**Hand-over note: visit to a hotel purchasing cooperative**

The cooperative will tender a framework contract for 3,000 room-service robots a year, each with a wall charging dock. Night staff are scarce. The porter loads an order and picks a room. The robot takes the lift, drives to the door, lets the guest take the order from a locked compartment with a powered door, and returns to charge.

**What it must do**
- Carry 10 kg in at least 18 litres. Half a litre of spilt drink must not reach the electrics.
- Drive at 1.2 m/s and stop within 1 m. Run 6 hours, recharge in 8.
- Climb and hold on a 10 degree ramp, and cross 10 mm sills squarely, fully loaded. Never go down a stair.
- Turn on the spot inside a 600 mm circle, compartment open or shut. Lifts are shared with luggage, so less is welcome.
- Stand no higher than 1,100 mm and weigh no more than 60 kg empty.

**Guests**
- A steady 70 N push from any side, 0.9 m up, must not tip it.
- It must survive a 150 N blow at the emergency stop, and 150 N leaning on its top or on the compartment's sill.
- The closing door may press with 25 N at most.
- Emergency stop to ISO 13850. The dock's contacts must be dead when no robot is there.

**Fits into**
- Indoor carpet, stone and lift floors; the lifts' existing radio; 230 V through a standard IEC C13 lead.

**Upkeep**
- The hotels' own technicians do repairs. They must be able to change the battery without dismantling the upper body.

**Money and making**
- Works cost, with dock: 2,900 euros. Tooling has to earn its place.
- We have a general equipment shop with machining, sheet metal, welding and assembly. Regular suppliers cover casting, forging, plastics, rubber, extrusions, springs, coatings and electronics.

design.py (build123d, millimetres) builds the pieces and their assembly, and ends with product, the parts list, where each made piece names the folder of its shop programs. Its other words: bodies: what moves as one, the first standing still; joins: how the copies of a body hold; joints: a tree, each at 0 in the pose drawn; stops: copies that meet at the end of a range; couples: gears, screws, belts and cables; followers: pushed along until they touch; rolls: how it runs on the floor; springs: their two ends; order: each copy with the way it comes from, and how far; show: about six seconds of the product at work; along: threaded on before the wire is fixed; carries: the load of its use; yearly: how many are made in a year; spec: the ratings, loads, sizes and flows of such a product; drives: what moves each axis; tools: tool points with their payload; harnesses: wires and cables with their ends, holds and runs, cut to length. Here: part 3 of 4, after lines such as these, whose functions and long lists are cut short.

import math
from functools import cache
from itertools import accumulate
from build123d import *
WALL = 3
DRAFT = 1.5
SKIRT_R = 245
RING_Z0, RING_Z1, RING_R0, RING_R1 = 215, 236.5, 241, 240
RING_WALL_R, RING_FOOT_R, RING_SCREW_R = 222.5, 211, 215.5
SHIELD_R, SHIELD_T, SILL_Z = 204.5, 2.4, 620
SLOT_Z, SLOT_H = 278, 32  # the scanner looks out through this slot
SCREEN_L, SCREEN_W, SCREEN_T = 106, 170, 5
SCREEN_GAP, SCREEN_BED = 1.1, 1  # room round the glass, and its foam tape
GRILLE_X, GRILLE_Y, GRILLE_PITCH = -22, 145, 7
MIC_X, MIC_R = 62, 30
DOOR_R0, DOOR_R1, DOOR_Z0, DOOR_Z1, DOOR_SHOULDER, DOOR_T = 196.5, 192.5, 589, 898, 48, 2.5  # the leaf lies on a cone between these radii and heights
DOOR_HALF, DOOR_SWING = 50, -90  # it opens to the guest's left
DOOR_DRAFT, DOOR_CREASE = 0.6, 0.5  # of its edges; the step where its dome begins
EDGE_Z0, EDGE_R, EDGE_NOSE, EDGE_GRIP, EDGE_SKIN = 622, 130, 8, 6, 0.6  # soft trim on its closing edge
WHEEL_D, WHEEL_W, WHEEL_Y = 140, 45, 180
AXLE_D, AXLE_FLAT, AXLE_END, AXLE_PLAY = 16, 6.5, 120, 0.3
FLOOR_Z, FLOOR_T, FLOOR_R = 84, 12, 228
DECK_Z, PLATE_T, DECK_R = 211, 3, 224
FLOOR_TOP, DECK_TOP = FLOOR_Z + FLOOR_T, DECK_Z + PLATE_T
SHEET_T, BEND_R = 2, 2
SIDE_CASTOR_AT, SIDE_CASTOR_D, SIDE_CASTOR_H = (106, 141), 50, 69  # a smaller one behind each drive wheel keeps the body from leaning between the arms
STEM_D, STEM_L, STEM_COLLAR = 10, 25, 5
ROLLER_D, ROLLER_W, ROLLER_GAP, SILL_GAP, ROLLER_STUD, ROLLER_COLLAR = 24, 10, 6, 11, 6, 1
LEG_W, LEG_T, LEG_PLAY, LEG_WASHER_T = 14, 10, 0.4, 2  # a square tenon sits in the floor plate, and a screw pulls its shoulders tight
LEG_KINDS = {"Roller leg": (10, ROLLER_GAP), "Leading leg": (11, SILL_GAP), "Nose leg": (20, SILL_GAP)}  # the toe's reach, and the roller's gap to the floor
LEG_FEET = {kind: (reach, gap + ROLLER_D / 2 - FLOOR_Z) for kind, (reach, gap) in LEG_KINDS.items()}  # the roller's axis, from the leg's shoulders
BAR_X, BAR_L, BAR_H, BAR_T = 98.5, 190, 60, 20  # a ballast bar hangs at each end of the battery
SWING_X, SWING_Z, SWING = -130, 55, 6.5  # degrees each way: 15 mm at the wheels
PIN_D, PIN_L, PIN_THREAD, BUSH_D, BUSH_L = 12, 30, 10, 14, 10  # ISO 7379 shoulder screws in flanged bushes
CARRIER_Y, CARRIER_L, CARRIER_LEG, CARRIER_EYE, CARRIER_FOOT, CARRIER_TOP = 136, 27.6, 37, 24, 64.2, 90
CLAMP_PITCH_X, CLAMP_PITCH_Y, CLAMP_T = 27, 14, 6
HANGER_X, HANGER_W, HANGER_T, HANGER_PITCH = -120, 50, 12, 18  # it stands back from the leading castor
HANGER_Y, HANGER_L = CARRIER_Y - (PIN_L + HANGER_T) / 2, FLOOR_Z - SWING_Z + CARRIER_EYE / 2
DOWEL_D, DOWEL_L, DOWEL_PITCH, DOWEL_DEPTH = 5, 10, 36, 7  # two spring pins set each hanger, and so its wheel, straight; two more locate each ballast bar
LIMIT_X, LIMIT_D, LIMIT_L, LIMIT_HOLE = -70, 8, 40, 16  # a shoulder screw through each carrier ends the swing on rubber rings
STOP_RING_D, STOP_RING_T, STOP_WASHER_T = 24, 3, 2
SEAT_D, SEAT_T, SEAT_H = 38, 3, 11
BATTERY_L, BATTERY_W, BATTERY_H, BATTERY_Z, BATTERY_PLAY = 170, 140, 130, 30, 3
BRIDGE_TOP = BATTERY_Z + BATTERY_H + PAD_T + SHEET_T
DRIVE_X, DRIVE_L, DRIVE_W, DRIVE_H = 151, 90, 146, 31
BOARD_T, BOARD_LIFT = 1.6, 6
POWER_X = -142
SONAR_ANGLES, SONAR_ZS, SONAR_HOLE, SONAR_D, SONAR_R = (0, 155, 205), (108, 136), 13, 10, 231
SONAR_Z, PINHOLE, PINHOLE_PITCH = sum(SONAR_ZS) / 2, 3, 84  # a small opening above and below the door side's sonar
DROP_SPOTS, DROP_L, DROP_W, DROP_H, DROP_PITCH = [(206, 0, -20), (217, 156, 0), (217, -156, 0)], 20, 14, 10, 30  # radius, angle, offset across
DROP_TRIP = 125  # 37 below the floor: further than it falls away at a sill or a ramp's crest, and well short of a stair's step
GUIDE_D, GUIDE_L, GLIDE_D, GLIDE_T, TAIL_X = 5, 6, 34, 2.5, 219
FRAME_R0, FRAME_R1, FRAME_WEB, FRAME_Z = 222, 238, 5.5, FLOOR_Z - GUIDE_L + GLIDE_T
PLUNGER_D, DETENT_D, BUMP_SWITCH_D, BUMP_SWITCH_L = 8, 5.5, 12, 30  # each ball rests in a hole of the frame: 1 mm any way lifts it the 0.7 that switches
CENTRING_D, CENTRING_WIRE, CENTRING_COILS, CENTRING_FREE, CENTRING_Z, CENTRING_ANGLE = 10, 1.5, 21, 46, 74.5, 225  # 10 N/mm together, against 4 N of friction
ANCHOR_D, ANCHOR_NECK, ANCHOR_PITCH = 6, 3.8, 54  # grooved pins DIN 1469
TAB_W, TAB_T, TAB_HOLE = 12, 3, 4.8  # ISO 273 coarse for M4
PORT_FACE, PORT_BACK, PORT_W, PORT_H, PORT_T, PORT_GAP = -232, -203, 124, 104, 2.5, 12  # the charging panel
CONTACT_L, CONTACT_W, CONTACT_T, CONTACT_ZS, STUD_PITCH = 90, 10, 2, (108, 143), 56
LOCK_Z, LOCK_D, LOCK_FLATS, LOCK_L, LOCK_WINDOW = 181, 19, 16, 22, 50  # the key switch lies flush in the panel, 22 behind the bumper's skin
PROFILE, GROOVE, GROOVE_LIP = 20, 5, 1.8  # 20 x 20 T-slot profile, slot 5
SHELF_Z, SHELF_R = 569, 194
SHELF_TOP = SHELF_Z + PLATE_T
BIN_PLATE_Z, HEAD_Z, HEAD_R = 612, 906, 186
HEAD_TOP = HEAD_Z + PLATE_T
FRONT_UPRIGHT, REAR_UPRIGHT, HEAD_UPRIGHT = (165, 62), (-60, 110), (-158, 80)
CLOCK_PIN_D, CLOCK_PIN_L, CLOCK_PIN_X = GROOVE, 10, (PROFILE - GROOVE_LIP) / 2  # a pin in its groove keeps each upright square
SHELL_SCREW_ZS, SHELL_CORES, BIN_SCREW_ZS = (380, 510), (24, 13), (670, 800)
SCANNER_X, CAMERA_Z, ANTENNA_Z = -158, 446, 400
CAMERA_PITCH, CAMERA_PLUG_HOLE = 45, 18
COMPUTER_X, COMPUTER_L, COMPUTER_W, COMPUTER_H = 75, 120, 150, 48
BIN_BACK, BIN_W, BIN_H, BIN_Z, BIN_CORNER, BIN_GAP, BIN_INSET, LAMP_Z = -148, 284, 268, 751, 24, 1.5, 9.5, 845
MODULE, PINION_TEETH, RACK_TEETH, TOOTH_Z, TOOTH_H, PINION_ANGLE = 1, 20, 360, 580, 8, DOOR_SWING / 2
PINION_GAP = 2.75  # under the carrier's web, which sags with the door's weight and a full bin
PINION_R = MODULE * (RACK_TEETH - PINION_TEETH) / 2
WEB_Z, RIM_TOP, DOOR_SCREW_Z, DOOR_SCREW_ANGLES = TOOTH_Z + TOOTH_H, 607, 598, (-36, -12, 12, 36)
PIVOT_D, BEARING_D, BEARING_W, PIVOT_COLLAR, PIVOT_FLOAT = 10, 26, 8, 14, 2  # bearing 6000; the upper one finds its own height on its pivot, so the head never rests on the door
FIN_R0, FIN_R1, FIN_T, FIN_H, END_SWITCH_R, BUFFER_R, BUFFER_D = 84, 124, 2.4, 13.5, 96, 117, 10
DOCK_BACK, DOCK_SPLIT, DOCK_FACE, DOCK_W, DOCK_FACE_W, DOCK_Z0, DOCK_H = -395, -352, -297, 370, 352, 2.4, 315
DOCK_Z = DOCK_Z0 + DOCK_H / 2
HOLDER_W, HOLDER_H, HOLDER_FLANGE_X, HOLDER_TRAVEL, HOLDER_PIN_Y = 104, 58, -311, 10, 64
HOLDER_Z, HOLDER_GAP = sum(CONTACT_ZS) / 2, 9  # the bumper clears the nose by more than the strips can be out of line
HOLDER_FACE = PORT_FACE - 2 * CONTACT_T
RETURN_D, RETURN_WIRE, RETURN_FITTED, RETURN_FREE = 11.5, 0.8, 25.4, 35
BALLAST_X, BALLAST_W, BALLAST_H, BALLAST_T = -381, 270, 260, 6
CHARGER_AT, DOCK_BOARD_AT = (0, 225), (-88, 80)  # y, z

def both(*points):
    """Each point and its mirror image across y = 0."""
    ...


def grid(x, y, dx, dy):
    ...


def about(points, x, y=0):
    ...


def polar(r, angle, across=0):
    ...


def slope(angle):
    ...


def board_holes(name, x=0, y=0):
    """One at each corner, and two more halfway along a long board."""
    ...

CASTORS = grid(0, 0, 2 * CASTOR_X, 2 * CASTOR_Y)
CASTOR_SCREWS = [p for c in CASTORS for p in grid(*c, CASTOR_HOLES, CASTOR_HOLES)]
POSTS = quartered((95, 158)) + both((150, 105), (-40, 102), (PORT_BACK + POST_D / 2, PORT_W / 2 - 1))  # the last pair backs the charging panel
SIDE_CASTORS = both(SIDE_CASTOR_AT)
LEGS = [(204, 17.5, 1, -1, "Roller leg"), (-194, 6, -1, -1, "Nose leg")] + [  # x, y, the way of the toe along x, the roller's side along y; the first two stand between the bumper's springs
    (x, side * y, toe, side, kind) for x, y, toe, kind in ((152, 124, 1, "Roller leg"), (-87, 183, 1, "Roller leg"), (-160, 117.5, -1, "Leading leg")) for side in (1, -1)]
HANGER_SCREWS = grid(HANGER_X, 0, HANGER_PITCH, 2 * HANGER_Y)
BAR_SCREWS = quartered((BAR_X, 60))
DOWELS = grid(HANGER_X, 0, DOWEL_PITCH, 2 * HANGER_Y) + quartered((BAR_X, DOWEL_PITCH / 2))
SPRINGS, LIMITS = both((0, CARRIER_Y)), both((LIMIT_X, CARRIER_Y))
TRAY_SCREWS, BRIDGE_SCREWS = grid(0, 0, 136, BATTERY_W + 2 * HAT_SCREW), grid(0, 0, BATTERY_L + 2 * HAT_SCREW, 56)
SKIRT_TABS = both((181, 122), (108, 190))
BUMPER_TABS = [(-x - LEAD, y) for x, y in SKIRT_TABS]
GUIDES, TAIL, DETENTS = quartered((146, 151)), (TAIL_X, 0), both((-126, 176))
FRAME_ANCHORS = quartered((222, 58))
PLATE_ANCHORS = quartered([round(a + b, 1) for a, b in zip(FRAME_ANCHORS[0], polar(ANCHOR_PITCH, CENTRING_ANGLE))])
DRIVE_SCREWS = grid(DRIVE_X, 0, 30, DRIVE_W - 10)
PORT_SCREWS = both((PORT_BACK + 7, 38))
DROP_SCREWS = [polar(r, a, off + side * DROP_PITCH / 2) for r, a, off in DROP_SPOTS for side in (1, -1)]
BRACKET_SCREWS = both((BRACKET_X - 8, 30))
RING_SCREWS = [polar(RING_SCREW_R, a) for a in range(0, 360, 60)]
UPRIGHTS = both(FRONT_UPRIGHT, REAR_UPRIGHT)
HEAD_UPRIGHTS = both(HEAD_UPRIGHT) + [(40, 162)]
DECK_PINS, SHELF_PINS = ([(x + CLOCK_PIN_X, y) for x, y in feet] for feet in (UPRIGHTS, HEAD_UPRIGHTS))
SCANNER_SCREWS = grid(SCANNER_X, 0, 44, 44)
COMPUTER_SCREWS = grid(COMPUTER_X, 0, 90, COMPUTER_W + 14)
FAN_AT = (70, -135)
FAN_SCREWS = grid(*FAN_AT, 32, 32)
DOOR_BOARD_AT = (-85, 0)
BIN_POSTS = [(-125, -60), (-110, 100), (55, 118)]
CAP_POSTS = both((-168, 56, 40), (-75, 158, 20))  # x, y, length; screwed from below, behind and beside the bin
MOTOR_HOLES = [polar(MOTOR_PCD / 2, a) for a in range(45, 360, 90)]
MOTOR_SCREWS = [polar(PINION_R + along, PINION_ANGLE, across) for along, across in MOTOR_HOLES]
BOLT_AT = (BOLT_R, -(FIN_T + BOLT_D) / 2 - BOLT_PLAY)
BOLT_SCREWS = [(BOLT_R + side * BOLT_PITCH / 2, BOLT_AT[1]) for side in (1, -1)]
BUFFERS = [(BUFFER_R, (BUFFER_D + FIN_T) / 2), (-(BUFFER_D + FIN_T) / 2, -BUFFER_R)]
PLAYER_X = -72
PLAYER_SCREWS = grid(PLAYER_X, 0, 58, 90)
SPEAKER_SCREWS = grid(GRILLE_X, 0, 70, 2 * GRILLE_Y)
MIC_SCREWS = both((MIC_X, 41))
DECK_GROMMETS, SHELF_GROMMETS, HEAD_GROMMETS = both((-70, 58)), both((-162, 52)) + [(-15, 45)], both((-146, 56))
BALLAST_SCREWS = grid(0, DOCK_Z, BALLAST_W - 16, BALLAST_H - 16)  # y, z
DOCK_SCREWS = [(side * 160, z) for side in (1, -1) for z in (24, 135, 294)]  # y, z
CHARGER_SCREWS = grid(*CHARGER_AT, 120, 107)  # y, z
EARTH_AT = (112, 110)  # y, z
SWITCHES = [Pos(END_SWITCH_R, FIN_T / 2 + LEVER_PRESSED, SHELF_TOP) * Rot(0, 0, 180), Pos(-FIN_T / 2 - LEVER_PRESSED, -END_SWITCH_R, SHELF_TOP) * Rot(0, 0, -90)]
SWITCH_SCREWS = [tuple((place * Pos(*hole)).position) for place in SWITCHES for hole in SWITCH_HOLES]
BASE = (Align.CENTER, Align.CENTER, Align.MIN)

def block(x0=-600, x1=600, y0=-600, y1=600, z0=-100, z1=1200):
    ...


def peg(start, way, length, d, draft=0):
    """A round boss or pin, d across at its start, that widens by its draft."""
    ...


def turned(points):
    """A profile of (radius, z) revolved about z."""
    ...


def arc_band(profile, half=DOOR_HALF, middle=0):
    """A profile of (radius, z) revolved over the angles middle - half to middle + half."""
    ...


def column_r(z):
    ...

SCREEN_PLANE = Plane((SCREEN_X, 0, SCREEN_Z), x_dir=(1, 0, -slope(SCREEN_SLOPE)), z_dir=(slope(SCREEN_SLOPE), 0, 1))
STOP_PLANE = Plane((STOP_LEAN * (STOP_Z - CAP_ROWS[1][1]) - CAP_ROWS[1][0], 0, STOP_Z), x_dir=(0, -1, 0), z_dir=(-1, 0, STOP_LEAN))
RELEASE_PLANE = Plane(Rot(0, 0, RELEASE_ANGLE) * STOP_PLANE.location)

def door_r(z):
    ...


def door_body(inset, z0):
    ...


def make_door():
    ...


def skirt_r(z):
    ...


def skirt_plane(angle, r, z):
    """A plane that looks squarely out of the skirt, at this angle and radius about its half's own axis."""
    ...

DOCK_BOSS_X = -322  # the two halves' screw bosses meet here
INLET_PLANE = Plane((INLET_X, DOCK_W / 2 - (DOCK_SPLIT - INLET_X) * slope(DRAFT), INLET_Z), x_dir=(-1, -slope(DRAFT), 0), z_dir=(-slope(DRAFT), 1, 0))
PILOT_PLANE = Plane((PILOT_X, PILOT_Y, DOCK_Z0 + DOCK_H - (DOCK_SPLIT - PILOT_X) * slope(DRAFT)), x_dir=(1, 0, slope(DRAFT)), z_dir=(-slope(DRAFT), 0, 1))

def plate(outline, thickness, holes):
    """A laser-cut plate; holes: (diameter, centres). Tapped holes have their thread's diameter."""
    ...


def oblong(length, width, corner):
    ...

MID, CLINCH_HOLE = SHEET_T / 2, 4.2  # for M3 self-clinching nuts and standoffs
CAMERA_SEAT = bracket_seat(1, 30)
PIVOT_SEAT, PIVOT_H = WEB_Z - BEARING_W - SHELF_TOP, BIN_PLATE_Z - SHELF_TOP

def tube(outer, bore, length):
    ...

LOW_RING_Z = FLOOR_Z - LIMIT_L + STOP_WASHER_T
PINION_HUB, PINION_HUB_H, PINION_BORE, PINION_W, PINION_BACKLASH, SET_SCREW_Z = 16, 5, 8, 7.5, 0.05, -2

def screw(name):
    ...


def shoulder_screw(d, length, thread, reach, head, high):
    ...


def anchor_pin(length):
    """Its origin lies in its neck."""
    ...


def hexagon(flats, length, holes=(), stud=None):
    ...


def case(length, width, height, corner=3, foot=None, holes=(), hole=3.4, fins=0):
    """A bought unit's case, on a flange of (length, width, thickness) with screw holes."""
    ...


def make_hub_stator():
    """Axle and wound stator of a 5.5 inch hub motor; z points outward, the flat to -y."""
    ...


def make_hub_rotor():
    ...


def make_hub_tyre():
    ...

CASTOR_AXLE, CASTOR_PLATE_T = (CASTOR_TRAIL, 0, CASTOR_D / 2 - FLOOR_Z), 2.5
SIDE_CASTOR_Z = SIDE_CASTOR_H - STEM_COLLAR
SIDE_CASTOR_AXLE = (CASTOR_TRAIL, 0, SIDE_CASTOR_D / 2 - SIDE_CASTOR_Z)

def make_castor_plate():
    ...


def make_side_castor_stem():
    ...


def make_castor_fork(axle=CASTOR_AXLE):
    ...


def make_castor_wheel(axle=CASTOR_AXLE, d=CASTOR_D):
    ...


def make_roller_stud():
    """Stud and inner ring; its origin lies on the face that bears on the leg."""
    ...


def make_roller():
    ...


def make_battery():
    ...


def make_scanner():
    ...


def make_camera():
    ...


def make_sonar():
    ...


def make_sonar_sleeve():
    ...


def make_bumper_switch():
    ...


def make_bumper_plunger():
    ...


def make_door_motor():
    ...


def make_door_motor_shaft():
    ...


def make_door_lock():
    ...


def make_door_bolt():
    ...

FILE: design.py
def make_door_edge():
    edge = Plane((0, 0, DOOR_Z0 - 1), z_dir=(*polar(0, DOOR_HALF, 1), slope(DOOR_DRAFT)))
    with BuildPart() as trim:
        add(arc_band([(EDGE_R, EDGE_Z0), (SKIRT_R, EDGE_Z0), (SKIRT_R, HEAD_Z), (EDGE_R, HEAD_Z)], 10, DOOR_HALF))
        split(bisect_by=edge.offset(EDGE_NOSE), keep=Keep.BOTTOM)
        split(bisect_by=edge.offset(-EDGE_GRIP))
        add(door_body(-EDGE_SKIN, DOOR_Z0), mode=Mode.INTERSECT)
        add(door_body(DOOR_T + EDGE_SKIN, DOOR_Z0), mode=Mode.SUBTRACT)
        add(make_door(), mode=Mode.SUBTRACT)
    return trim.part


LEVER_HINGE, LEVER_LIFT, LEVER_TRIP = (-8.6, 7.6, 3.2), 12.5, 9


def make_microswitch():
    with BuildPart() as part:
        add([block(-9.9, 9.9, -2.9, 7.3, 0, 6.4)] + [block(x - 0.25, x + 0.25, -9.3, -2.9, 1.6, 4.8) for x in (-8, 0.8, 8)])
        add([peg((x, 0, 0), (0, 0, 1), 7, 2.35) for x in (-4.75, 4.75)] + [peg((*LEVER_HINGE[:2], 1.3), (0, 0, 1), 3.8, 1.3)], mode=Mode.SUBTRACT)
    return part.part


def make_switch_lever():
    with BuildPart() as part:
        Cylinder(0.6, 3.6)
        Box(16, 0.3, 3.6, align=(Align.MIN, Align.CENTER, Align.CENTER))
    return part.part


STOP_TABS, RELEASE_TABS = [(x, y) for y in (4.4, 0, -4.4) for x in (3.6, -3.6)], [(0, 3.5), (0, -3.5)]


def make_stop_button():
    with BuildPart() as part:
        add(turned([(0, -9.5), (8, -9.5), (8, 0), (10, 0), (10, 5), (6.7, 5), (6.7, 0), (0, 0)]))
        add(peg((0, 0, -9.5), (0, 0, -1), 18.5, 14.6))
        add([block(x - 1.4, x + 1.4, y - 0.25, y + 0.25, -34, -28) for x, y in STOP_TABS])
    return part.part


def make_release_button():
    with BuildPart() as part:
        add(turned([(0, -16), (7.3, -16), (7.3, -9.5), (8, -9.5), (8, 0), (9, 0), (8.5, 1.5), (6.1, 1.5), (6.1, -5), (0, -5)]))
        add([block(x - 1.4, x + 1.4, y - 0.25, y + 0.25, -22, -16) for x, y in RELEASE_TABS])
    return part.part


def make_power_switch():
    with BuildPart() as part:
        with BuildSketch():
            Circle(LOCK_D / 2)
            Rectangle(LOCK_FLATS, 2 * LOCK_D, mode=Mode.INTERSECT)
        extrude(amount=-LOCK_L)
        add(turned([(0, 0), (11, 0), (10, 2), (0, 2)]))
        add(peg((0, 0, 2), (0, 0, -1), 18, 12.6), mode=Mode.SUBTRACT)
        add([block(-2.4, 2.4, y - 0.4, y + 0.4, -LOCK_L - 8, -LOCK_L) for y in (-7, 0, 7)])
    return part.part


def make_key_barrel():
    with BuildPart() as part:
        add(peg((0, 0, 2), (0, 0, -1), 17.9, 12.5))
        add(block(-1, 1, -3.5, 3.5, -12, 2), mode=Mode.SUBTRACT)
    return part.part


def make_mains_inlet():
    with BuildPart() as part:
        extrude(oblong(31, 36, 3), 3)
        extrude(oblong(27, 31.6, 2), -24)
        add(block(-12, 12, -3, 13, -15, 3), mode=Mode.SUBTRACT)
        add([block(x - 1, x + 1, y - 2, y + 2, -15, -2) for x, y in ((-7, 3), (0, 7), (7, 3))])
        add([block(-3.15, 3.15, y - 0.4, y + 0.4, -32, -24) for y in (-10, 0, 10)])
        with BuildSketch(Plane.YZ):  # snaps
            Polygon((-15.5, -9), (15.5, -9), (16.5, -WALL - 0.05), (-16.5, -WALL - 0.05), align=None)
        extrude(amount=4, both=True)
    return part.part


def make_fan_frame():
    with BuildPart() as frame:
        add(plate(oblong(40, 40, 3), 10, [(38, [(0, 0)]), (3.4, about(FAN_SCREWS, *FAN_AT))]))
        Box(39, 3, 1.5, align=BASE)
        Box(3, 39, 1.5, align=BASE)
        Cylinder(10, 1.5, align=BASE)
        Cylinder(1.5, 8, align=BASE)
    return frame.part


def make_fan_rotor():
    with BuildPart() as rotor:
        add(turned([(1.55, 1.7), (10, 1.7), (10, 9.5), (0, 9.5), (0, 8.1), (1.55, 8.1)]))
        with Locations((0, 0, 5.6)):
            with PolarLocations(13.5, 7):
                Box(9, 8, 0.8, rotation=(40, 0, 0))
    return rotor.part


def make_slot_nut():
    with BuildPart() as nut:
        with BuildSketch(Plane.XZ):
            half = [(2.4, -3.7), (4, -2.4), (4, 0), (2.4, 0), (2.4, 0.8)]
            Polygon(*half, *[(-x, z) for x, z in half[::-1]], align=None)
        extrude(amount=5.75, both=True)
        with Locations((0, 4, -3.5)):  # the sprung ball holds it where it is set
            Sphere(1)
        Hole(2)
    return nut.part


TIE_MOUNT_H = 3.6


def make_tie_mount():
    with BuildPart() as mount:
        Box(12.5, 12.5, 1.2, align=BASE)
        Box(7, 7, TIE_MOUNT_H, align=BASE)
        add(block(-1.6, 1.6, -4, 4, 1.2, 2.6), mode=Mode.SUBTRACT)
    return mount.part


def make_screen_tape():
    with BuildPart() as tape:
        with BuildSketch():
            RectangleRounded(SCREEN_L, SCREEN_W, 3)
            RectangleRounded(SCREEN_L - 16, SCREEN_W - 16, 2, mode=Mode.SUBTRACT)
        extrude(amount=SCREEN_BED)
    return tape.part


def make_screen_frame():
    with BuildPart() as frame:
        extrude(oblong(SCREEN_L, SCREEN_W, 3), SCREEN_T)
        add(make_screen(), mode=Mode.SUBTRACT)
    return frame.part


def make_screen():
    with BuildPart() as screen:  # 7 inch: 154 x 86 visible
        with Locations((0, 0, SCREEN_T - 3)):
            Box(86, 154, 3, align=BASE)
    return screen.part


BRUSH_Z0, BRUSH_Z1, BRUSH_H, BRUSH_ANGLE = 625, 829, 5.5, 49.5


def make_brush_strip():
    back = [(column_r(z) - WALL - 0.02, z) for z in range(BRUSH_Z0, BRUSH_Z1 + 1, (BRUSH_Z1 - BRUSH_Z0) // 3)]
    return arc_band(back + [(r - BRUSH_H, z) for r, z in back[::-1]], 1)


SILL_PILE, SILL_PILE_Z, SILL_PILE_HALF = 8, 609, 42


def make_sill_strip():
    back = SHIELD_R - SHIELD_T - 0.02
    return arc_band([(back - SILL_PILE, SILL_PILE_Z), (back, SILL_PILE_Z), (back, SILL_PILE_Z + 7), (back - SILL_PILE, SILL_PILE_Z + 7)], SILL_PILE_HALF)


LED_Z0, LED_Z1, LED_START = 220, 230, -45


def make_led_strip():
    wall = lambda z: RING_WALL_R + 0.02 + 0.25 * (z - DECK_Z) / (RING_Z1 - 2.5 - DECK_Z)
    return arc_band([(wall(LED_Z0), LED_Z0), (wall(LED_Z0) + 2, LED_Z0), (wall(LED_Z1) + 2, LED_Z1), (wall(LED_Z1), LED_Z1)], 177, LED_START + 177)


# ================================================================ Where each copy stands
UP, DOWN, FORE, AFT = (0, 0, 1), (0, 0, -1), (1, 0, 0), (-1, 0, 0)


def facing(point, way):
    """A place whose z points this way; across an upright face, its y points up."""
    return Plane(point, x_dir=(1, 0, 0) if way[2] else (-way[1], way[0], 0), z_dir=way).location


def on(z, points, way=UP):
    return [facing((p[0], p[1], z), way) for p in points]


def across(x, points, way=FORE):
    return [facing((x, y, z), way) for y, z in points]


def lifted(places, z):
    return [place * Pos(0, 0, z) for place in places]


HERE = [Location()]
CARRIERS = on(0, SPRINGS)
PINS = [facing((SWING_X, side * (CARRIER_Y - PIN_L / 2), SWING_Z), (0, side, 0)) for side in (1, -1)]
BUSHES = [facing((SWING_X, y + side * CARRIER_L / 2, SWING_Z), (0, side, 0)) for _, y in SPRINGS for side in (1, -1)]
LEG_AT = {name: [facing((x, y, FLOOR_Z), (0, -toe, 0)) for x, y, toe, _, kind in LEGS if kind == name] for name in LEG_KINDS}
ROLLERS = [facing((x + toe * LEG_FEET[kind][0], y + side * LEG_T / 2, FLOOR_Z + LEG_FEET[kind][1]), (0, side, 0)) for x, y, toe, side, kind in LEGS]
SEATS = on(CARRIER_TOP, SPRINGS) + on(DECK_Z, SPRINGS, DOWN)
CENTRING = [facing((*a, CENTRING_Z), (b[0] - a[0], b[1] - a[1], 0)) * Pos(0, 0, -ANCHOR_NECK / 2) for a, b in zip(FRAME_ANCHORS, PLATE_ANCHORS)]
HUBS = [facing((0, side * WHEEL_Y, WHEEL_D / 2), (0, side, 0)) for side in (1, -1)]
CLAMP_Z = WHEEL_D / 2 - AXLE_FLAT - CLAMP_T
SONARS = [skirt_plane(a, SONAR_R, SONAR_Z).location for a in SONAR_ANGLES]
SLEEVES = [skirt_plane(a, skirt_r(z), z).location for a in SONAR_ANGLES for z in SONAR_ZS]
BRACKET_AT = Pos(0, 0, HEAD_Z)
DROPS = [Rot(0, 0, a) * facing((r, off, FLOOR_TOP + 2), DOWN) for r, a, off in DROP_SPOTS]
STRIPS = across(PORT_FACE, [(0, z) for z in CONTACT_ZS], AFT) + across(HOLDER_FACE, [(0, z) for z in CONTACT_ZS])
STUDS = [strip * Pos(side * STUD_PITCH / 2, 0, CONTACT_T) * Rot(180, 0, 0) for strip in STRIPS for side in (1, -1)]
STOP_AT, RELEASE_AT, LOCK_AT = [STOP_PLANE.location], [RELEASE_PLANE.location], across(PORT_FACE, [(0, LOCK_Z)], AFT)
MOTOR_AT = [Rot(0, 0, PINION_ANGLE) * Pos(PINION_R, 0, SHELF_Z)]
PINION_AT = lifted(MOTOR_AT, WEB_Z - PINION_GAP - PINION_W - SHELF_Z)
CAMERA_X = FRONT_UPRIGHT[0] - PROFILE / 2
CAMERA_AT = [Pos(CAMERA_X, 0, CAMERA_Z) * Rot(0, 90, 0), BRACKET_AT * CAMERA_SEAT]
CAMERA_EARS = [place * Pos(0, side * CAMERA_PITCH / 2) * Rot(180, 0, 0) for place in CAMERA_AT for side in (1, -1)]
BOARD_AT = {"Controller board": Pos(0, 0, BRIDGE_TOP + BOARD_LIFT), "Power board": Pos(POWER_X, 0, FLOOR_TOP + BOARD_LIFT),
            "Door board": facing((*DOOR_BOARD_AT, SHELF_Z - BOARD_LIFT), DOWN), "Dock board": facing((BALLAST_X + BALLAST_T + BOARD_LIFT, *DOCK_BOARD_AT), FORE)}
BOARD_FEET = {name: [place * Pos(x, y) for x, y in board_holes(name)] for name, place in BOARD_AT.items()}
ALL_FEET, CLINCHED = sum(BOARD_FEET.values(), []), len(BOARD_FEET["Controller board"])  # flush standoffs over the battery
GROOVES = {  # where a screw enters an upright's groove
    "Rear shell": across(REAR_UPRIGHT[0] - PROFILE / 2, [(y, SLOT_Z) for _, y in both(REAR_UPRIGHT)], AFT),
    "Camera plate": across(CAMERA_X, [(y, CAMERA_Z) for _, y in both(FRONT_UPRIGHT)], AFT),
    "Bin": across(BIN_BACK, [(y, z) for z in BIN_SCREW_ZS for _, y in both(HEAD_UPRIGHT)])}
HOLDER_PINS = across(HOLDER_FLANGE_X, [(side * HOLDER_PIN_Y, HOLDER_Z) for side in (1, -1)], AFT)
CAP_BOSSES = [facing((x, y, HEAD_TOP + length), DOWN) for x, y, length in CAP_POSTS]
SHELL_BOSSES = across(FRONT_UPRIGHT[0] + PROFILE / 2, [(y, z) for z in SHELL_SCREW_ZS for _, y in both(FRONT_UPRIGHT)], AFT)
BEARINGS = [Pos(0, 0, WEB_Z - BEARING_W), Pos(0, 0, DOOR_Z1 - BEARING_W)]
FOOT_X = 28  # each side of the dock's split

WHITE, BLACK, STEEL, ALLOY = "#f4f2ec plastic", "#0b0b0d plastic", "mild steel S235", "aluminium 5052-H32"
MADE = {  # material, finish, places
    "Front shell": ("ABS", WHITE, HERE), "Rear shell": ("ABS", WHITE, HERE), "Side strip": ("PC-ABS", BLACK, [Location(), Rot(0, 0, 180)]),
    "Shield": ("PC", BLACK, HERE), "Camera window": ("PC", BLACK, HERE), "Cap": ("PC", BLACK, HERE), "Door": ("PC", BLACK, HERE),  # window and cap: a black grade that passes infrared
    "Light ring": ("PC", "#6470ff plastic", HERE), "Skirt": ("ABS", WHITE, HERE), "Bumper": ("ABS", WHITE, HERE),
    "Bin": ("ABS", "light grey plastic", HERE), "Drip tray": ("TPE", "dark grey plastic", HERE), "Spring seat": ("PA6-GF30", "dark grey plastic", SEATS),
    "Door carrier": ("PA6-GF30", "dark grey plastic", HERE), "Charging panel": ("PC-ABS V0", BLACK, HERE), "Camera hood": ("TPE", "black rubber", CAMERA_AT[1:]),
    "Dock front": ("ABS V0", WHITE, HERE), "Dock back": ("ABS V0", WHITE, HERE), "Electrode holder": ("PC-ABS V0", BLACK, HERE),
    "Floor plate": (STEEL, "black paint", [Pos(0, 0, FLOOR_Z)]), "Deck": (STEEL, "zinc steel", [Pos(0, 0, DECK_Z)]),
    "Shelf": (ALLOY, "aluminium", [Pos(0, 0, SHELF_Z)]), "Bin plate": (ALLOY, "aluminium", [Pos(0, 0, BIN_PLATE_Z)]), "Head plate": (ALLOY, "aluminium", [Pos(0, 0, HEAD_Z)]),
    "Camera plate": (ALLOY, "aluminium", lifted(CAMERA_AT[:1], -PLATE_T)), "Axle clamp": (STEEL, "zinc steel", on(CLAMP_Z, SPRINGS)),
    "Contact strip": ("brass C260", "nickel", STRIPS), "Ballast plate": (STEEL, "zinc steel", across(BALLAST_X, [(0, DOCK_Z)])),
    "Battery tray": (STEEL, "black paint", [Pos(0, 0, FLOOR_Z) * Rot(0, 0, 90)]), "Battery bridge": (STEEL, "zinc steel", [Pos(0, 0, FLOOR_TOP)]),
    "Sensor bracket": (STEEL, "zinc steel", [BRACKET_AT]), "Nut plate": (STEEL, "zinc steel", lifted(SWITCHES, -2 * PLATE_T)),
    "Post": ("aluminium 6061-T6", "aluminium", on(FLOOR_TOP, POSTS)), "Bumper frame": (STEEL, "zinc steel", [Pos(0, 0, FRAME_Z)]),
    "Lower pivot": ("stainless steel 303", "stainless steel", [Pos(0, 0, SHELF_TOP)]), "Upper pivot": ("stainless steel 303", "stainless steel", [Pos(0, 0, HEAD_Z)]),
    "Wheel carrier": ("aluminium 6061-T6", "aluminium", CARRIERS), "Ballast bar": (STEEL, "black paint", on(FLOOR_Z, [(BAR_X, 0), (-BAR_X, 0)])),
    "Hanger": ("structural steel S355", "zinc steel", on(FLOOR_Z, both((HANGER_X, HANGER_Y)))), "Suspension spring": ("spring steel", "blackened steel", on(CARRIER_TOP + SEAT_T, SPRINGS)),
    "Centring spring": ("spring steel", "blackened steel", CENTRING), "Return spring": ("stainless steel 304", "stainless steel", lifted(HOLDER_PINS, WALL)),
    "Lower upright": ("aluminium 6063-T6", "aluminium", on(DECK_TOP, UPRIGHTS)), "Upper upright": ("aluminium 6063-T6", "aluminium", on(SHELF_TOP, HEAD_UPRIGHTS)),
    "Pinion": ("brass C360", "brass", PINION_AT), **{name: ("FR4", "green", [place]) for name, place in BOARD_AT.items()},
    **{name: (STEEL, "black paint", spots) for name, spots in LEG_AT.items()}}

# Every machine screw, shoulder screw, set screw, castor stem and roller stud comes with a locking patch, which its name leaves out
SCREWS = {  # standard, places
    "Castor screw": ("ISO7380 M6x10", on(FLOOR_Z - CASTOR_PLATE_T, CASTOR_SCREWS, DOWN)),
    "Floor screw": ("ISO4762 M6x25", on(FLOOR_Z, POSTS, DOWN)),
    "Hanger screw": ("ISO4762 M6x25", on(FLOOR_TOP, HANGER_SCREWS)),
    "Bar screw": ("ISO4762 M6x25", on(FLOOR_TOP, BAR_SCREWS)),
    "Leg screw": ("ISO4762 M5x16", on(FLOOR_TOP + LEG_WASHER_T, LEGS)),  # 4 N m
    "Seat screw": ("ISO7380 M4x8", lifted(SEATS, SEAT_T)),
    "Deck screw": ("ISO4762 M6x12", on(DECK_TOP, POSTS)),
    "Clamp screw": ("ISO4762 M5x16", on(CLAMP_Z, [p for x, y in SPRINGS for p in grid(x, y, CLAMP_PITCH_X, CLAMP_PITCH_Y)], DOWN)),  # 2 N m
    "Tray screw": ("ISO7380 M5x8", on(FLOOR_Z - SHEET_T, TRAY_SCREWS, DOWN)),
    "Bridge screw": ("ISO7380 M4x6", on(FLOOR_TOP + SHEET_T, BRIDGE_SCREWS)),
    "Drive screw": ("ISO7380 M4x8", on(FLOOR_TOP + 3, DRIVE_SCREWS)),
    "Panel screw": ("ISO7380 M4x8", on(FLOOR_TOP + PORT_T, PORT_SCREWS)),
    "Skirt screw": ("ISO7380 M4x6", on(FRAME_Z - TAB_T, SKIRT_TABS + BUMPER_TABS, DOWN)),
    "Sensor screw": ("ISO7045 M3x6", on(FLOOR_TOP + 2, DROP_SCREWS)),
    "Bracket screw": ("ISO7045 M3x8", on(HEAD_TOP, BRACKET_SCREWS)),
    "Short switch screw": ("ISO7045 M2x12", on(SHELF_TOP + 6.4, SWITCH_SCREWS)),
    "Ring screw": ("ISO7045 M3x6", on(DECK_TOP + 2.5, RING_SCREWS)),
    "Scanner screw": ("ISO7045 M3x8", on(DECK_Z, SCANNER_SCREWS, DOWN)),
    "Computer screw": ("ISO7045 M3x6", on(DECK_TOP + 3, COMPUTER_SCREWS)),
    "Fan screw": ("ISO7045 M3x14", on(DECK_TOP + 10, FAN_SCREWS)),
    "Upright screw": ("ISO7380 M5x12", on(DECK_Z, UPRIGHTS, DOWN) + on(SHELF_TOP, UPRIGHTS) + on(SHELF_Z, HEAD_UPRIGHTS, DOWN) + on(HEAD_TOP, HEAD_UPRIGHTS)),
    "Bin plate screw": ("ISO7380 M5x12", on(SHELF_Z, BIN_POSTS, DOWN) + on(BIN_PLATE_Z + PLATE_T, BIN_POSTS)),
    "Pivot screw": ("ISO7380 M5x12", on(SHELF_Z - 1.2, [(0, 0)], DOWN) + [Pos(0, 0, BIN_PLATE_Z + PLATE_T), Pos(0, 0, HEAD_TOP)]),
    "Buffer screw": ("ISO7045 M3x8", on(SHELF_TOP + 4, BUFFERS)),
    "Lock screw": ("ISO7045 M3x6", on(SHELF_Z - 2, BOLT_SCREWS, DOWN)),
    "Camera screw": ("ISO7045 M3x6", lifted(CAMERA_EARS[:2], PLATE_T) + lifted(CAMERA_EARS[2:], SHEET_T)),
    "Groove screw": ("ISO7380 M4x8", lifted(sum(GROOVES.values(), []), WALL)),
    "Shell screw": ("ISO7045 M4x30", lifted(SHELL_BOSSES, PROFILE)),
    "Door screw": ("TAPPING 2.9x9.5", [facing((*polar(door_r(DOOR_SCREW_Z - 2.5), a), DOOR_SCREW_Z), (*polar(1, a), 0)) for a in DOOR_SCREW_ANGLES]),
    "Head screw": ("ISO7045 M3x6", on(HEAD_TOP + 2, PLAYER_SCREWS + SPEAKER_SCREWS + MIC_SCREWS)),
    "Cap screw": ("ISO7380 M4x8", on(HEAD_Z, CAP_POSTS, DOWN)),
    "Board screw": ("ISO7380 M3x5", lifted(ALL_FEET, BOARD_T)),  # a bent key reaches them under the deck

    "Charger screw": ("ISO7380 M4x8", across(BALLAST_X + BALLAST_T + 2, CHARGER_SCREWS)),
    "Earth screw": ("ISO7045 M4x8", across(BALLAST_X + BALLAST_T + 1.3, [EARTH_AT])),
    "Ballast screw": ("TAPPING 4.2x16", across(BALLAST_X + BALLAST_T, BALLAST_SCREWS)),
    "Dock screw": ("TAPPING 4.2x16", across(DOCK_BOSS_X - WALL, DOCK_SCREWS, AFT))}

PITCHES = {3: 0.5, 4: 0.7, 5: 0.8, 6: 1, 8: 1.25, 10: 1.5, 12: 1, 16: 1, 19: 1}


def threads(d, z0, z1, points=((0, 0),), male=False):
    return [{"male": male, "d": d, "pitch": PITCHES[d], "from": [x, y, z0], "to": [x, y, z1]} for x, y in points]


def unit(name, material, finish, grams, **more):
    return {"bought": name, "material": material, "finish": finish, "grams": grams, **more}


def cap_post(first):
    length = CAP_POSTS[first][2]
    entry = unit(f"hexagon standoff M4 x {length}, male and female, brass", "brass", "brass", round(0.36 * length, 1), threads=threads(4, length, length - 8) + threads(4, 0, -8, male=True))
    return entry, lambda: hexagon(7, length, [(4, length - 8, length)], (4, 8)), CAP_BOSSES[first:first + 2]


def shouldered(d, length, thread, reach, head, high, grams, where):
    name = f"shoulder screw {d} x {length}, M{thread}, {'ISO 7379, ' * (d >= 8)}12.9"
    return unit(name, "alloy steel 12.9", "blackened steel", grams, threads=threads(thread, 0, -reach, male=True)), lambda: shoulder_screw(d, length, thread, reach, head, high), where


def anchors(length, points):
    return unit(f"grooved pin with neck {ANCHOR_D} x {length}, DIN 1469", "steel", "zinc steel", round(0.21 * length, 1)), lambda: anchor_pin(length), on(CENTRING_Z, points)


HUB = "servo hub motor 5.5 inch, 24 V 150 W, 5 N m, Hall sensors and 1024-line encoder, spring-applied brake 4 N m, sealed bearings"
CASTOR = "swivel castor, top plate 60 x 60, 64 x 22 polyurethane, 40 kg"
SIDE_CASTOR = f"swivel castor, threaded stem M{STEM_D} x {STEM_L}, {SIDE_CASTOR_D} x 22 polyurethane, {SIDE_CASTOR_H} high, 40 kg"
ROLLER = f"stud roller {ROLLER_D} x {ROLLER_W}, steel on a sealed ball bearing, stud M{ROLLER_STUD} x {LEG_T}, 80 kg"  # one may have to carry the whole loaded robot
GEAR_MOTOR = "DC planetary gear motor 42 mm, 51 to 1, 24 V 15 W, 100 rpm, 0.65 N m"  # a hand turns it back
SOLENOID = "push solenoid bolt 12 V 2.5 W, continuous duty, spring return, stroke 6, with leads"
MICROSWITCH = "hinge-lever limit switch 20 x 10 x 6.4, 3 A, solder tags"
STOP_BUTTON = "one-piece latching emergency stop switch M16, 11 N to press, three opening contacts, 3 A, 2.8 mm tabs"
RELEASE_BUTTON = "flush momentary push button switch M16, one closing contact, 3 A, 2.8 mm tabs"
KEY_SWITCH = "key switch M19, one changeover contact, 5 A 30 V DC, key comes out in both positions"  # run, off
BUMP_SWITCH = "ball plunger limit switch M12 x 1, 3 N, opens at 0.7 of 1.5 mm, with lead and lock nut"
FAN = "brushless fan 4010, 12 V 1 W"
DISPLAY = "7 inch touch display with cover glass, 5 V 3 W"
BOUGHT = {  # entry, shape, places
    "Hub stator": (unit(HUB, "steel", "steel", 1450), make_hub_stator, HUBS),
    "Hub rotor": (unit(HUB, "aluminium", "black paint", 1150), make_hub_rotor, HUBS),
    "Hub bearing": (unit(HUB, "steel", "steel", 18), lambda: tube(32, 20.06, 7), [hub * Pos(0, 0, z) for hub in HUBS for z in (-19, 12)]),
    "Hub tyre": (unit(HUB, "rubber", "black rubber", 260), make_hub_tyre, HUBS),
    "Castor plate": (unit(CASTOR, "zinc steel", "zinc steel", 100), make_castor_plate, on(FLOOR_Z, CASTORS)),
    "Castor fork": (unit(CASTOR, "zinc steel", "zinc steel", 115), make_castor_fork, on(FLOOR_Z, CASTORS)),
    "Castor wheel": (unit(CASTOR, "polyurethane", "dark grey plastic", 85), make_castor_wheel, on(FLOOR_Z, CASTORS)),
    "Side castor stem": (unit(SIDE_CASTOR, "zinc steel", "zinc steel", 58, threads=threads(STEM_D, STEM_COLLAR, STEM_COLLAR + STEM_L, male=True)), make_side_castor_stem, on(SIDE_CASTOR_Z, SIDE_CASTORS)),
    "Side castor fork": (unit(SIDE_CASTOR, "zinc steel", "zinc steel", 100), lambda: make_castor_fork(SIDE_CASTOR_AXLE), on(SIDE_CASTOR_Z, SIDE_CASTORS)),
    "Side castor wheel": (unit(SIDE_CASTOR, "polyurethane", "dark grey plastic", 52), lambda: make_castor_wheel(SIDE_CASTOR_AXLE, SIDE_CASTOR_D), on(SIDE_CASTOR_Z, SIDE_CASTORS)),
    "Stem spacer": (unit(f"spacer sleeve 10.5 x 20 x {FLOOR_Z - SIDE_CASTOR_H}, steel", "steel", "zinc steel", 27), lambda: tube(20, 10.5, FLOOR_Z - SIDE_CASTOR_H), on(SIDE_CASTOR_H, SIDE_CASTORS)),
    "Roller stud": (unit(ROLLER, "steel", "blackened steel", 6, threads=threads(ROLLER_STUD, 0, -LEG_T, male=True)), make_roller_stud, ROLLERS),
    "Roller": (unit(ROLLER, "steel", "blackened steel", 27), make_roller, ROLLERS),
    "Leg washer": (unit("thick washer M5, 15 x 2, DIN 7349", "steel", "zinc steel", 2.4), lambda: tube(15, 5.3, LEG_WASHER_T), on(FLOOR_TOP, LEGS)),
    "Bush": (unit("flanged plain bush 12 x 14 x 10, flange 20, plastic", "filled pa6 with solid lubricant", "dark grey plastic", 0.8),
             lambda: turned([(6.02, 1), (10, 1), (10, 0), (7, 0), (7, 1.8 - BUSH_L), (6.7, 1 - BUSH_L), (6.02, 1 - BUSH_L)]), BUSHES),
    "Swing pin": shouldered(PIN_D, PIN_L, PIN_THREAD, 16, 18, 9, 53, PINS),  # 25 N m
    "Locating pin": (unit("slotted spring pin ISO 8752 5 x 10, heavy duty", "spring steel", "blackened steel", 1), lambda: tube(DOWEL_D, 3, DOWEL_L), on(FLOOR_Z - DOWEL_L / 2, DOWELS)),
    "Limit screw": shouldered(LIMIT_D, LIMIT_L, 6, 11, 13, 5.5, 23, on(FLOOR_Z, LIMITS, DOWN)),
    "Stop washer": (unit("large washer M8, 24 x 2", "steel", "zinc steel", 6.2), lambda: tube(STOP_RING_D, 8.4, STOP_WASHER_T), on(FLOOR_Z - LIMIT_L, LIMITS)),
    "Stop ring": (unit("self-adhesive rubber washer 8.4 x 24 x 3", "rubber", "black rubber", 1.4), lambda: tube(STOP_RING_D, 8.4, STOP_RING_T), on(FLOOR_Z - STOP_RING_T, LIMITS) + on(LOW_RING_Z, LIMITS)),
    "Battery": (unit("LiFePO4 battery pack 25.6 V 20 Ah with BMS protection, thermistor and charge gauge on CAN, XT60 lead", "lithium cells", "#1f5fc4 plastic", 5000),
                make_battery, [Pos(0, 0, BATTERY_Z)]),
    "Foam pad": (unit("self-adhesive foam pad 100 x 70 x 7", "foam", "black", 6), lambda: case(100, 70, 7), [Pos(0, 0, BRIDGE_TOP - SHEET_T - 7)] + on(BIN_PLATE_Z + PLATE_T, both((10, 55)))),
    "Servo drive": (unit("two-channel hub servo drive 24 V, 2 x 15 A, 30 A peak, CAN, enable input with quick stop", "aluminium", "black paint", 430),
                    lambda: case(DRIVE_L, DRIVE_W - 22, DRIVE_H, 3, (DRIVE_L, DRIVE_W, 3), about(DRIVE_SCREWS, DRIVE_X), 4.5), [Pos(DRIVE_X, 0, FLOOR_TOP)]),
    "Sonar": (unit("ultrasonic range sensor, two transducers, 5 V", "plastic", "dark grey plastic", 12), make_sonar, SONARS),
    "Sonar sleeve": (unit("rubber grommet for a 13 mm hole, 13 x 9.8, 3 mm panel", "rubber", "black rubber", 0.4, flexible=True), make_sonar_sleeve, SLEEVES),
    "Drop sensor": (unit(f"infrared time-of-flight drop sensor, 25 degrees, 20 to 200 mm, 5 V, open-collector output that is preset to conduct while it sees floor within {DROP_TRIP} mm", "plastic", "black plastic", 5),
                    lambda: case(DROP_W, DROP_L, DROP_H, 2, (10, DROP_PITCH + 8, 2), both((0, DROP_PITCH / 2))), DROPS),
    "Bumper switch": (unit(BUMP_SWITCH, "stainless steel", "stainless steel", 16, threads=threads(BUMP_SWITCH_D, 0, 22, male=True)), make_bumper_switch, on(FLOOR_Z, DETENTS)),
    "Bumper plunger": (unit(BUMP_SWITCH, "stainless steel", "stainless steel", 4), make_bumper_plunger, on(FLOOR_Z, DETENTS)),
    "Bumper switch nut": (unit(BUMP_SWITCH, "brass", "nickel", 4, threads=threads(BUMP_SWITCH_D, 0, 4)), lambda: hexagon(17, 4, [(BUMP_SWITCH_D, 0, 4)]), on(FLOOR_TOP, DETENTS)),
    "Microswitch": (unit(MICROSWITCH, "pbt", "black plastic", 1.6), make_microswitch, SWITCHES),
    "Switch lever": (unit(MICROSWITCH, "stainless steel 301", "stainless steel", 0.15), make_switch_lever,
                     [place * Pos(LEVER_HINGE) * Rot(0, 0, LEVER_LIFT - LEVER_TRIP * (k == 0)) for k, place in enumerate(SWITCHES)]),
    "Stop button": (unit(STOP_BUTTON, "pa6", "yellow plastic", 10, threads=threads(16, -9.5, -0.5, male=True)), make_stop_button, STOP_AT),
    "Stop button head": (unit(STOP_BUTTON, "pa6", "red plastic", 6), lambda: turned([(0, 4), (6.55, 4), (6.55, 13), (15, 13), (15, 21), (13, 25), (8, 27), (0, 27)]), STOP_AT),
    "Stop button nut": (unit(STOP_BUTTON, "pa6", "grey plastic", 1.5, threads=threads(16, 0, 4)), lambda: tube(20, 16, 4), lifted(STOP_AT, -WALL - 4.25)),
    "Release button": (unit(RELEASE_BUTTON, "pa6", "black plastic", 4, threads=threads(16, -9.5, -0.5, male=True)), make_release_button, RELEASE_AT),
    "Release button head": (unit(RELEASE_BUTTON, "pa6", "black plastic", 0.6), lambda: turned([(0, -3), (6, -3), (6, 1.2), (5.7, 1.5), (0, 1.5)]), RELEASE_AT),
    "Release button nut": (unit(RELEASE_BUTTON, "pa6", "grey plastic", 1.5, threads=threads(16, 0, 4)), lambda: tube(20, 16, 4), lifted(RELEASE_AT, -WALL - 4.25)),
    "Power switch": (unit(KEY_SWITCH, "zinc alloy", "nickel", 20, threads=threads(LOCK_D, -12, 0, male=True)), make_power_switch, LOCK_AT),
    "Key barrel": (unit(KEY_SWITCH, "zinc alloy", "nickel", 11), make_key_barrel, LOCK_AT),
    "Power switch nut": (unit(KEY_SWITCH, "steel", "zinc steel", 3, threads=threads(LOCK_D, 0, 3)), lambda: hexagon(22, 3, [(LOCK_D, 0, 3)]), lifted(LOCK_AT, -PORT_T - 3)),
    "Contact stud": ({"bought": "STUD M3x12"}, lambda: turned([(0, 0), (1.5, 0), (1.5, 11.6), (1.15, 12), (0, 12)]), STUDS),
    "Contact nut": ({"bought": "ISO4032 M3"}, lambda: hexagon(5.5, 2.4, [(3, 0, 2.4)]), lifted(STUDS, CONTACT_T + PORT_T)),
    "Terminal nut": ({"bought": "ISO4032 M3"}, lambda: hexagon(5.5, 2.4, [(3, 0, 2.4)]), lifted(STUDS[::2], CONTACT_T + PORT_T + 3.2)),
    "Bumper screw": shouldered(GUIDE_D, GUIDE_L, 4, 8, 9, 4, 3.4, on(FLOOR_Z, GUIDES + [TAIL], DOWN)),
    "Bumper washer": (unit("self-lubricating thrust washer 5.1 x 34 x 2.5, acetal with PTFE", "acetal with PTFE", "white plastic", 3.3), lambda: tube(GLIDE_D, 5.1, GLIDE_T), on(FLOOR_Z - GUIDE_L, GUIDES)),
    "Long anchor": anchors(20, PLATE_ANCHORS), "Short anchor": anchors(12, FRAME_ANCHORS),
    "Clocking pin": (unit("slotted spring pin ISO 8752 5 x 10, heavy duty", "spring steel", "blackened steel", 1), lambda: tube(CLOCK_PIN_D, 3, CLOCK_PIN_L), on(DECK_Z, DECK_PINS) + on(SHELF_Z, SHELF_PINS)),
    "Scanner": (unit("laser scanner 270 degrees, 25 m, 12 V 4 W, Ethernet", "aluminium", "#14202e plastic", 250, threads=threads(3, 0, 8, about(SCANNER_SCREWS, SCANNER_X))), make_scanner, [Pos(SCANNER_X, 0, DECK_TOP)]),
    "Computer": (unit("fanless navigation computer 12 V 20 W with Wi-Fi, 4G and lift radio", "aluminium", "dark grey paint", 1100),
                 lambda: case(COMPUTER_L, COMPUTER_W, COMPUTER_H, 4, (COMPUTER_L - 10, COMPUTER_W + 26, 3), about(COMPUTER_SCREWS, COMPUTER_X), 3.6, 15), [Pos(COMPUTER_X, 0, DECK_TOP)]),
    "Antenna": (unit("adhesive on-metal antenna with coaxial lead", "plastic", "black plastic", 12), lambda: case(16, 90, 6), across(REAR_UPRIGHT[0] + PROFILE / 2, [(side * REAR_UPRIGHT[1], ANTENNA_Z) for side in (1, -1)])),
    "Camera": (unit("infrared depth camera, 100 x 75 degrees, USB, 5 V 3 W", "aluminium", "aluminium", 72, threads=threads(3, 0, 6, both((0, CAMERA_PITCH / 2)))), make_camera, CAMERA_AT),
    "Fan frame": (unit(FAN, "pbt", "black plastic", 9), make_fan_frame, on(DECK_TOP, [FAN_AT])),
    "Fan rotor": (unit(FAN, "pbt", "dark grey plastic", 6), make_fan_rotor, on(DECK_TOP, [FAN_AT])),
    "LED strip": (unit("addressable RGB LED strip 12 V 10 W, 10 mm, self-adhesive", "plastic", "white plastic", 35, flexible=True), make_led_strip, HERE),
    "Door motor": (unit(GEAR_MOTOR, "steel", "zinc steel", 520, threads=threads(4, 0, -6, MOTOR_HOLES)), make_door_motor, MOTOR_AT),
    "Door motor shaft": (unit(GEAR_MOTOR, "steel", "steel", 12), make_door_motor_shaft, MOTOR_AT),
    "Door lock": (unit(SOLENOID, "steel", "zinc steel", 40), make_door_lock, on(SHELF_Z, [BOLT_AT], DOWN)),
    "Door bolt": (unit(SOLENOID, "steel", "nickel", 8), make_door_bolt, on(SHELF_Z, [BOLT_AT], DOWN)),
    "Door edge": (unit("self-adhesive edge trim for 2.5 mm panels, with an 8 mm nose of EPDM sponge", "rubber", "black rubber", 8, flexible=True), make_door_edge, HERE),
    "Set screw": ({"bought": "ISO4026 M3x5"}, lambda: turned([(0, -5), (1, -5), (1.5, -4.5), (1.5, 0), (0.8, 0), (0.8, -2), (0, -2)]), [PINION_AT[0] * facing((PINION_HUB / 2, 0, SET_SCREW_Z), FORE)]),
    "Motor screw": ({"bought": "ISO4017 M4x8"}, lambda: hexagon(7, 2.8, stud=(4, 8)), on(SHELF_TOP, MOTOR_SCREWS)),  # a spanner reaches them under the rack
    "Brush strip": (unit("self-adhesive pile strip 7 x 5.5", "felt", "black", 2), make_brush_strip, [Rot(0, 0, side * BRUSH_ANGLE) for side in (1, -1)]),  # keeps fingers out beside the door
    "Sill strip": (unit("self-adhesive pile strip 7 x 8", "felt", "black", 4), make_sill_strip, HERE),  # it wipes the door, and closes the sill's slot when that is open
    "Bearing inner ring": ({"bought": "BEARING 6000"}, lambda: tube(15.1, PIVOT_D, BEARING_W), BEARINGS),
    "Bearing outer ring": ({"bought": "BEARING 6000"}, lambda: tube(BEARING_D, 15.7, BEARING_W), BEARINGS),
    "Pivot washer": (unit("large washer M5, 15 x 1.2", "steel", "zinc steel", 1.5), lambda: tube(15, 5.3, 1.2), [Pos(0, 0, SHELF_Z - 1.2)]),
    "Door buffer": (unit("screw-on rubber buffer 10 x 8 with steel washer", "rubber", "black rubber", 1), lambda: turned([(1.6, 0), (BUFFER_D / 2, 0), (BUFFER_D / 2, 8), (3, 8), (3, 4), (1.6, 4)]), on(SHELF_TOP, BUFFERS)),
    "Bin post": (unit("hexagon standoff M5 x 40, steel", "steel", "zinc steel", 22, threads=threads(5, 0, 12) + threads(5, PIVOT_H, PIVOT_H - 12)),
                 lambda: hexagon(10, PIVOT_H, [(5, 0, 12), (5, PIVOT_H - 12, PIVOT_H)]), on(SHELF_TOP, BIN_POSTS)),
    "Standoff": (unit("hexagon standoff M3 x 6, male and female, brass", "brass", "brass", 1.3, threads=threads(3, BOARD_LIFT, 1.5) + threads(3, 0, -5, male=True)),
                 lambda: hexagon(5.5, BOARD_LIFT, [(3, 1.5, BOARD_LIFT)], (3, 5)), lifted(ALL_FEET[CLINCHED:], -BOARD_LIFT)),
    "Clinch standoff": ({"bought": "STANDOFF M3x8"}, lambda: tube(CLINCH_HOLE, 3, BOARD_LIFT + SHEET_T), lifted(ALL_FEET[:CLINCHED], -BOARD_LIFT - SHEET_T)),
    "Slot nut": (unit("roll-in groove nut with sprung ball, groove 5, M4, steel", "mild steel", "zinc steel", 2.4, threads=threads(4, 0.8, -3.7)), make_slot_nut, lifted(sum(GROOVES.values(), []), -GROOVE_LIP)),
    "Grommet": (unit("rubber grommet for a 20 mm hole, 20 x 15, 3 mm panel", "rubber", "black rubber", 2.2, flexible=True),
                lambda: turned([(7.5, -2), (12.5, -2), (12.5, 0), (10, 0), (10, PLATE_T), (12.5, PLATE_T), (12.5, PLATE_T + 2), (7.5, PLATE_T + 2)]),
                on(DECK_Z, DECK_GROMMETS) + on(SHELF_Z, SHELF_GROMMETS) + on(HEAD_Z, HEAD_GROMMETS)),
    "Clinch nut": ({"bought": "CLINCH M3"}, lambda: turned([(1.5, -0.9), (2.1, -0.9), (2.1, 0), (3.15, 0), (3.15, 1.5), (1.5, 1.5)]),
                   [place * Rot(180, 0, 0) for place in lifted(on(HEAD_Z, BRACKET_SCREWS), -SHEET_T)]),
    "Cap insert": ({"bought": "INSERT M4x8"}, lambda: turned([(2, 0), (2.5, 0), (2.5, -8), (2, -8)]), CAP_BOSSES),
    "Shell insert": ({"bought": "INSERT M4x8"}, lambda: turned([(2, 0), (2.5, 0), (2.5, -8), (2, -8)]), SHELL_BOSSES),
    "Long cap post": cap_post(0), "Short cap post": cap_post(2),
    "Bin lamp": (unit("LED light bar 12 V 1.5 W, self-adhesive", "plastic", "white plastic", 12), lambda: case(96, 20, 6), across(BIN_BACK, [(0, LAMP_Z)], AFT)),
    "Screen computer": (unit("screen computer 12 V 8 W with audio amplifier", "aluminium", "aluminium", 160), lambda: case(70, 78, 18, 3, (70, 100, 2), about(PLAYER_SCREWS, PLAYER_X)), [Pos(PLAYER_X, 0, HEAD_TOP)]),
    "Speaker": (unit("boxed loudspeaker 4 ohm 3 W", "plastic", "black plastic", 45), lambda: case(60, 34, 18, 6, (80, 12, 2), [(35, 0), (-35, 0)]), on(HEAD_TOP, both((GRILLE_X, GRILLE_Y)))),
    "Microphone array": (unit("microphone array, 7 capsules, USB, 5 V", "plastic", "black plastic", 25), lambda: case(70, 70, 7, 34, (12, 92, 2), about(MIC_SCREWS, MIC_X)), [Pos(MIC_X, 0, HEAD_TOP)]),
    "Screen tape": (unit("double-sided foam tape 8 x 1", "foam", "black", 2), make_screen_tape, [SCREEN_PLANE.location]),
    "Screen frame": (unit(DISPLAY, "glass", BLACK, 125), make_screen_frame, lifted([SCREEN_PLANE.location], SCREEN_BED)),
    "Screen": (unit(DISPLAY, "glass", "#565a68 plastic", 95), make_screen, lifted([SCREEN_PLANE.location], SCREEN_BED)),
    "Charger": (unit("enclosed LiFePO4 battery charger 100-240 V to 29.2 V 5 A", "aluminium", "aluminium", 600), lambda: case(159, 97, 30, 2, (140, 117, 2), about(CHARGER_SCREWS, *CHARGER_AT), 4.5), across(BALLAST_X + BALLAST_T, [CHARGER_AT])),
    "Earth lock washer": (unit("toothed lock washer M4, DIN 6797", "spring steel", "zinc steel", 0.15), lambda: tube(8, 4.3, 0.5), across(BALLAST_X + BALLAST_T, [EARTH_AT])),
    "Mains inlet": (unit("IEC appliance inlet C14, 10 A, with 4 A fuse, snap-in, 3 mm panel", "pa6", "black plastic", 17), make_mains_inlet, [INLET_PLANE.location]),
    "Pilot lamp": (unit("snap-in LED pilot lamp 8 mm, 5 V, with leads", "pc", "#d8f5dc plastic", 3),
                   lambda: turned([(0, -18), (3.9, -18), (3.9, -7), (4.45, -3.1), (3.9, -3.1), (3.9, 0), (5.5, 0), (5, 1.5), (2.5, 3), (0, 3.3)]), [PILOT_PLANE.location]),
    "Insert": ({"bought": "INSERT M5x10"}, lambda: turned([(2.5, 0), (3, 0), (3, -10), (2.5, -10)]), HOLDER_PINS),
    "Guide screw": shouldered(6, 30, 5, 9.5, 10, 4.5, 11, HOLDER_PINS),
    "Guide washer": ({"bought": "ISO7089 M6"}, lambda: tube(12, 6.4, 1.6), lifted(HOLDER_PINS, WALL + RETURN_FITTED)),
    "Dock foot": ({"bought": "FOOT 12x3"}, lambda: turned([(0, 0), (6, 0), (5.05, -3), (0, -3)]),
                  [Pos(DOCK_SPLIT + x, y, DOCK_Z0 + FOOT_X * slope(DRAFT)) * Rot(0, -math.copysign(DRAFT, x), 0) for x, y in grid(0, 0, 2 * FOOT_X, 300)]
                  + across(DOCK_BACK, grid(0, DOCK_Z, 240, 200))),  # four more keep the vents off the wall
}


def places(name):
    return (MADE.get(name) or BOUGHT.get(name) or SCREWS[name])[-1]


def copies(name, shape=None):
    shape = shape or (screw(SCREWS[name][0]) if name in SCREWS else BOUGHT[name][1]())
    return [place * shape for place in places(name)]


# ================================================================ Wiring
SONAR_NETS = "+5V TRIG_{0} ECHO_{0} GND"
LINK_NETS = "+5V GND +12V_RING GND CANH CANL DRIVE_ON BRAKES_OFF ENABLE BAT_SENSE STOP_SENSE DRIVE_SENSE CHARGE_SENSE"
FEED_NETS = "VDOOR GND +12V_AUX GND CANH CANL GND"
PLUGS = {  # each board's sockets: family, nets from pin 1 on
    "Power board": {"J1": ("XT60", "GND VBAT"), "J2": ("XT60F", "GND DRIVE"), "J3": ("XT30", "GND CHARGE"), "J4": ("VH", "FREE SWITCH VSW"), "J5": ("XH", "STOP VCOIL STOP RUN FREE_F PUSH"),
                    "J6": ("PH", LINK_NETS), "J7": ("XH", "+12V GND +12V_SCAN GND +12V_SCAN GND"), "J8": ("XH", FEED_NETS), "J9": ("PH", "BRAKE GND"), "J10": ("PH", "BRAKE GND"),
                    "J11": ("PH", "CANH CANL GND")},
    "Controller board": {"J1": ("PH", LINK_NETS), "J2": ("PH", SONAR_NETS.format("L") + " +5V DROP_L GND BUMP_L GND"), "J3": ("PH", SONAR_NETS.format("R") + " +5V DROP_R GND BUMP_R GND"),
                         "J4": ("PH", SONAR_NETS.format("F") + " +5V DROP_F GND"), "J5": ("PH", "CANH CANL GND ENABLE GND"), "J6": ("XH", "+12V_RING LED_DATA GND"), "J7": ("PH", "TX GND RX GND")},
    "Door board": {"J1": ("XH", FEED_NETS), "J2": ("XH", "MOTOR_A MOTOR_B"), "J3": ("PH", "SHUT GND OPEN GND"), "J4": ("XH", "+12V_AUX GND +12V_AUX LAMP_LOW"), "J5": ("PH", "+12V_AUX BOLT_LOW")},
    "Dock board": {"J1": ("VH", "GND VIN"), "J2": ("XT30", "RETURN CHARGE"), "J3": ("PH", "+5V PILOT")}}
LEFT, RIGHT = (0, 1, 0), (0, -1, 0)
MOUNTS = []  # the copy that each tie mount is stuck to, and its place
COLOURS = ["white", "yellow", "green", "blue", "orange", "violet", "grey", "brown"]


def socket(board, ref, **more):
    return {"board": f"{board} board-1", "ref": ref, **more}


def nets(board, ref):
    return PLUGS[f"{board} board"][ref][1].split()


def end(copy, by, at, out, row, **more):
    return {"on": copy, "by": by, "at": at, "out": out, "row": row, **more}


def tie(copy, at, along):
    return {"tie": copy, "at": at, "along": along}


def tape(copy, at, along):
    return {"by": "tape", "on": copy, "at": at, "along": along}


def mount(copy, at, out, along, bundle):
    MOUNTS.append((copy, Plane(at, x_dir=along, z_dir=out).location))
    return tie(f"Tie mount-{len(MOUNTS)}", tuple(Vector(at) + Vector(out) * (TIE_MOUNT_H + bundle / 2)), along)

def wires(names, start, finish, size, amps, first=1):
    """One wire for each net, from pin first of one end onward to pin 1 of the other onward."""
    supply = lambda net: net[0] in "+V" or net in ("GND", "DRIVE", "CHARGE", "SWITCH", "STOP", "RUN", "BRAKE") or net.startswith(("FREE", "BOLT", "MOTOR", "LAMP", "SPEAKER"))
    colour = lambda k, net: "black" if net == "GND" else "red" if net[0] in "+V" or net == "DRIVE" else COLOURS[(first + k) % len(COLOURS)]
    return [[net, f"{start}.{first + k}", f"{finish}.{k + 1}", f"{size} {colour(k, net)}", amps if supply(net) else 0.02] for k, net in enumerate(names)]


def harness(name, after, ends, holds, runs, wires=(), cables=()):
    return {"name": name, "after": after, "ends": ends, "holds": holds, "runs": runs, "wires": wires, "cables": cables}


def lead(name, after, a, b, way, names, size, amps, cover=None, **holds):
    """Loose wires from one end to the other."""
    via = ["a", *way, "b"]
    return harness(name, after, {"a": a, "b": b}, holds, [{"via": via, "cover": cover} if cover else via], wires(names, "a", "b", size, amps))


def cable(name, after, a, b, way, words, **holds):
    return harness(name, after, {"a": a, "b": b}, holds, [["a", *way, "b"]], cables=[{"from": "a", "to": "b", **words}])
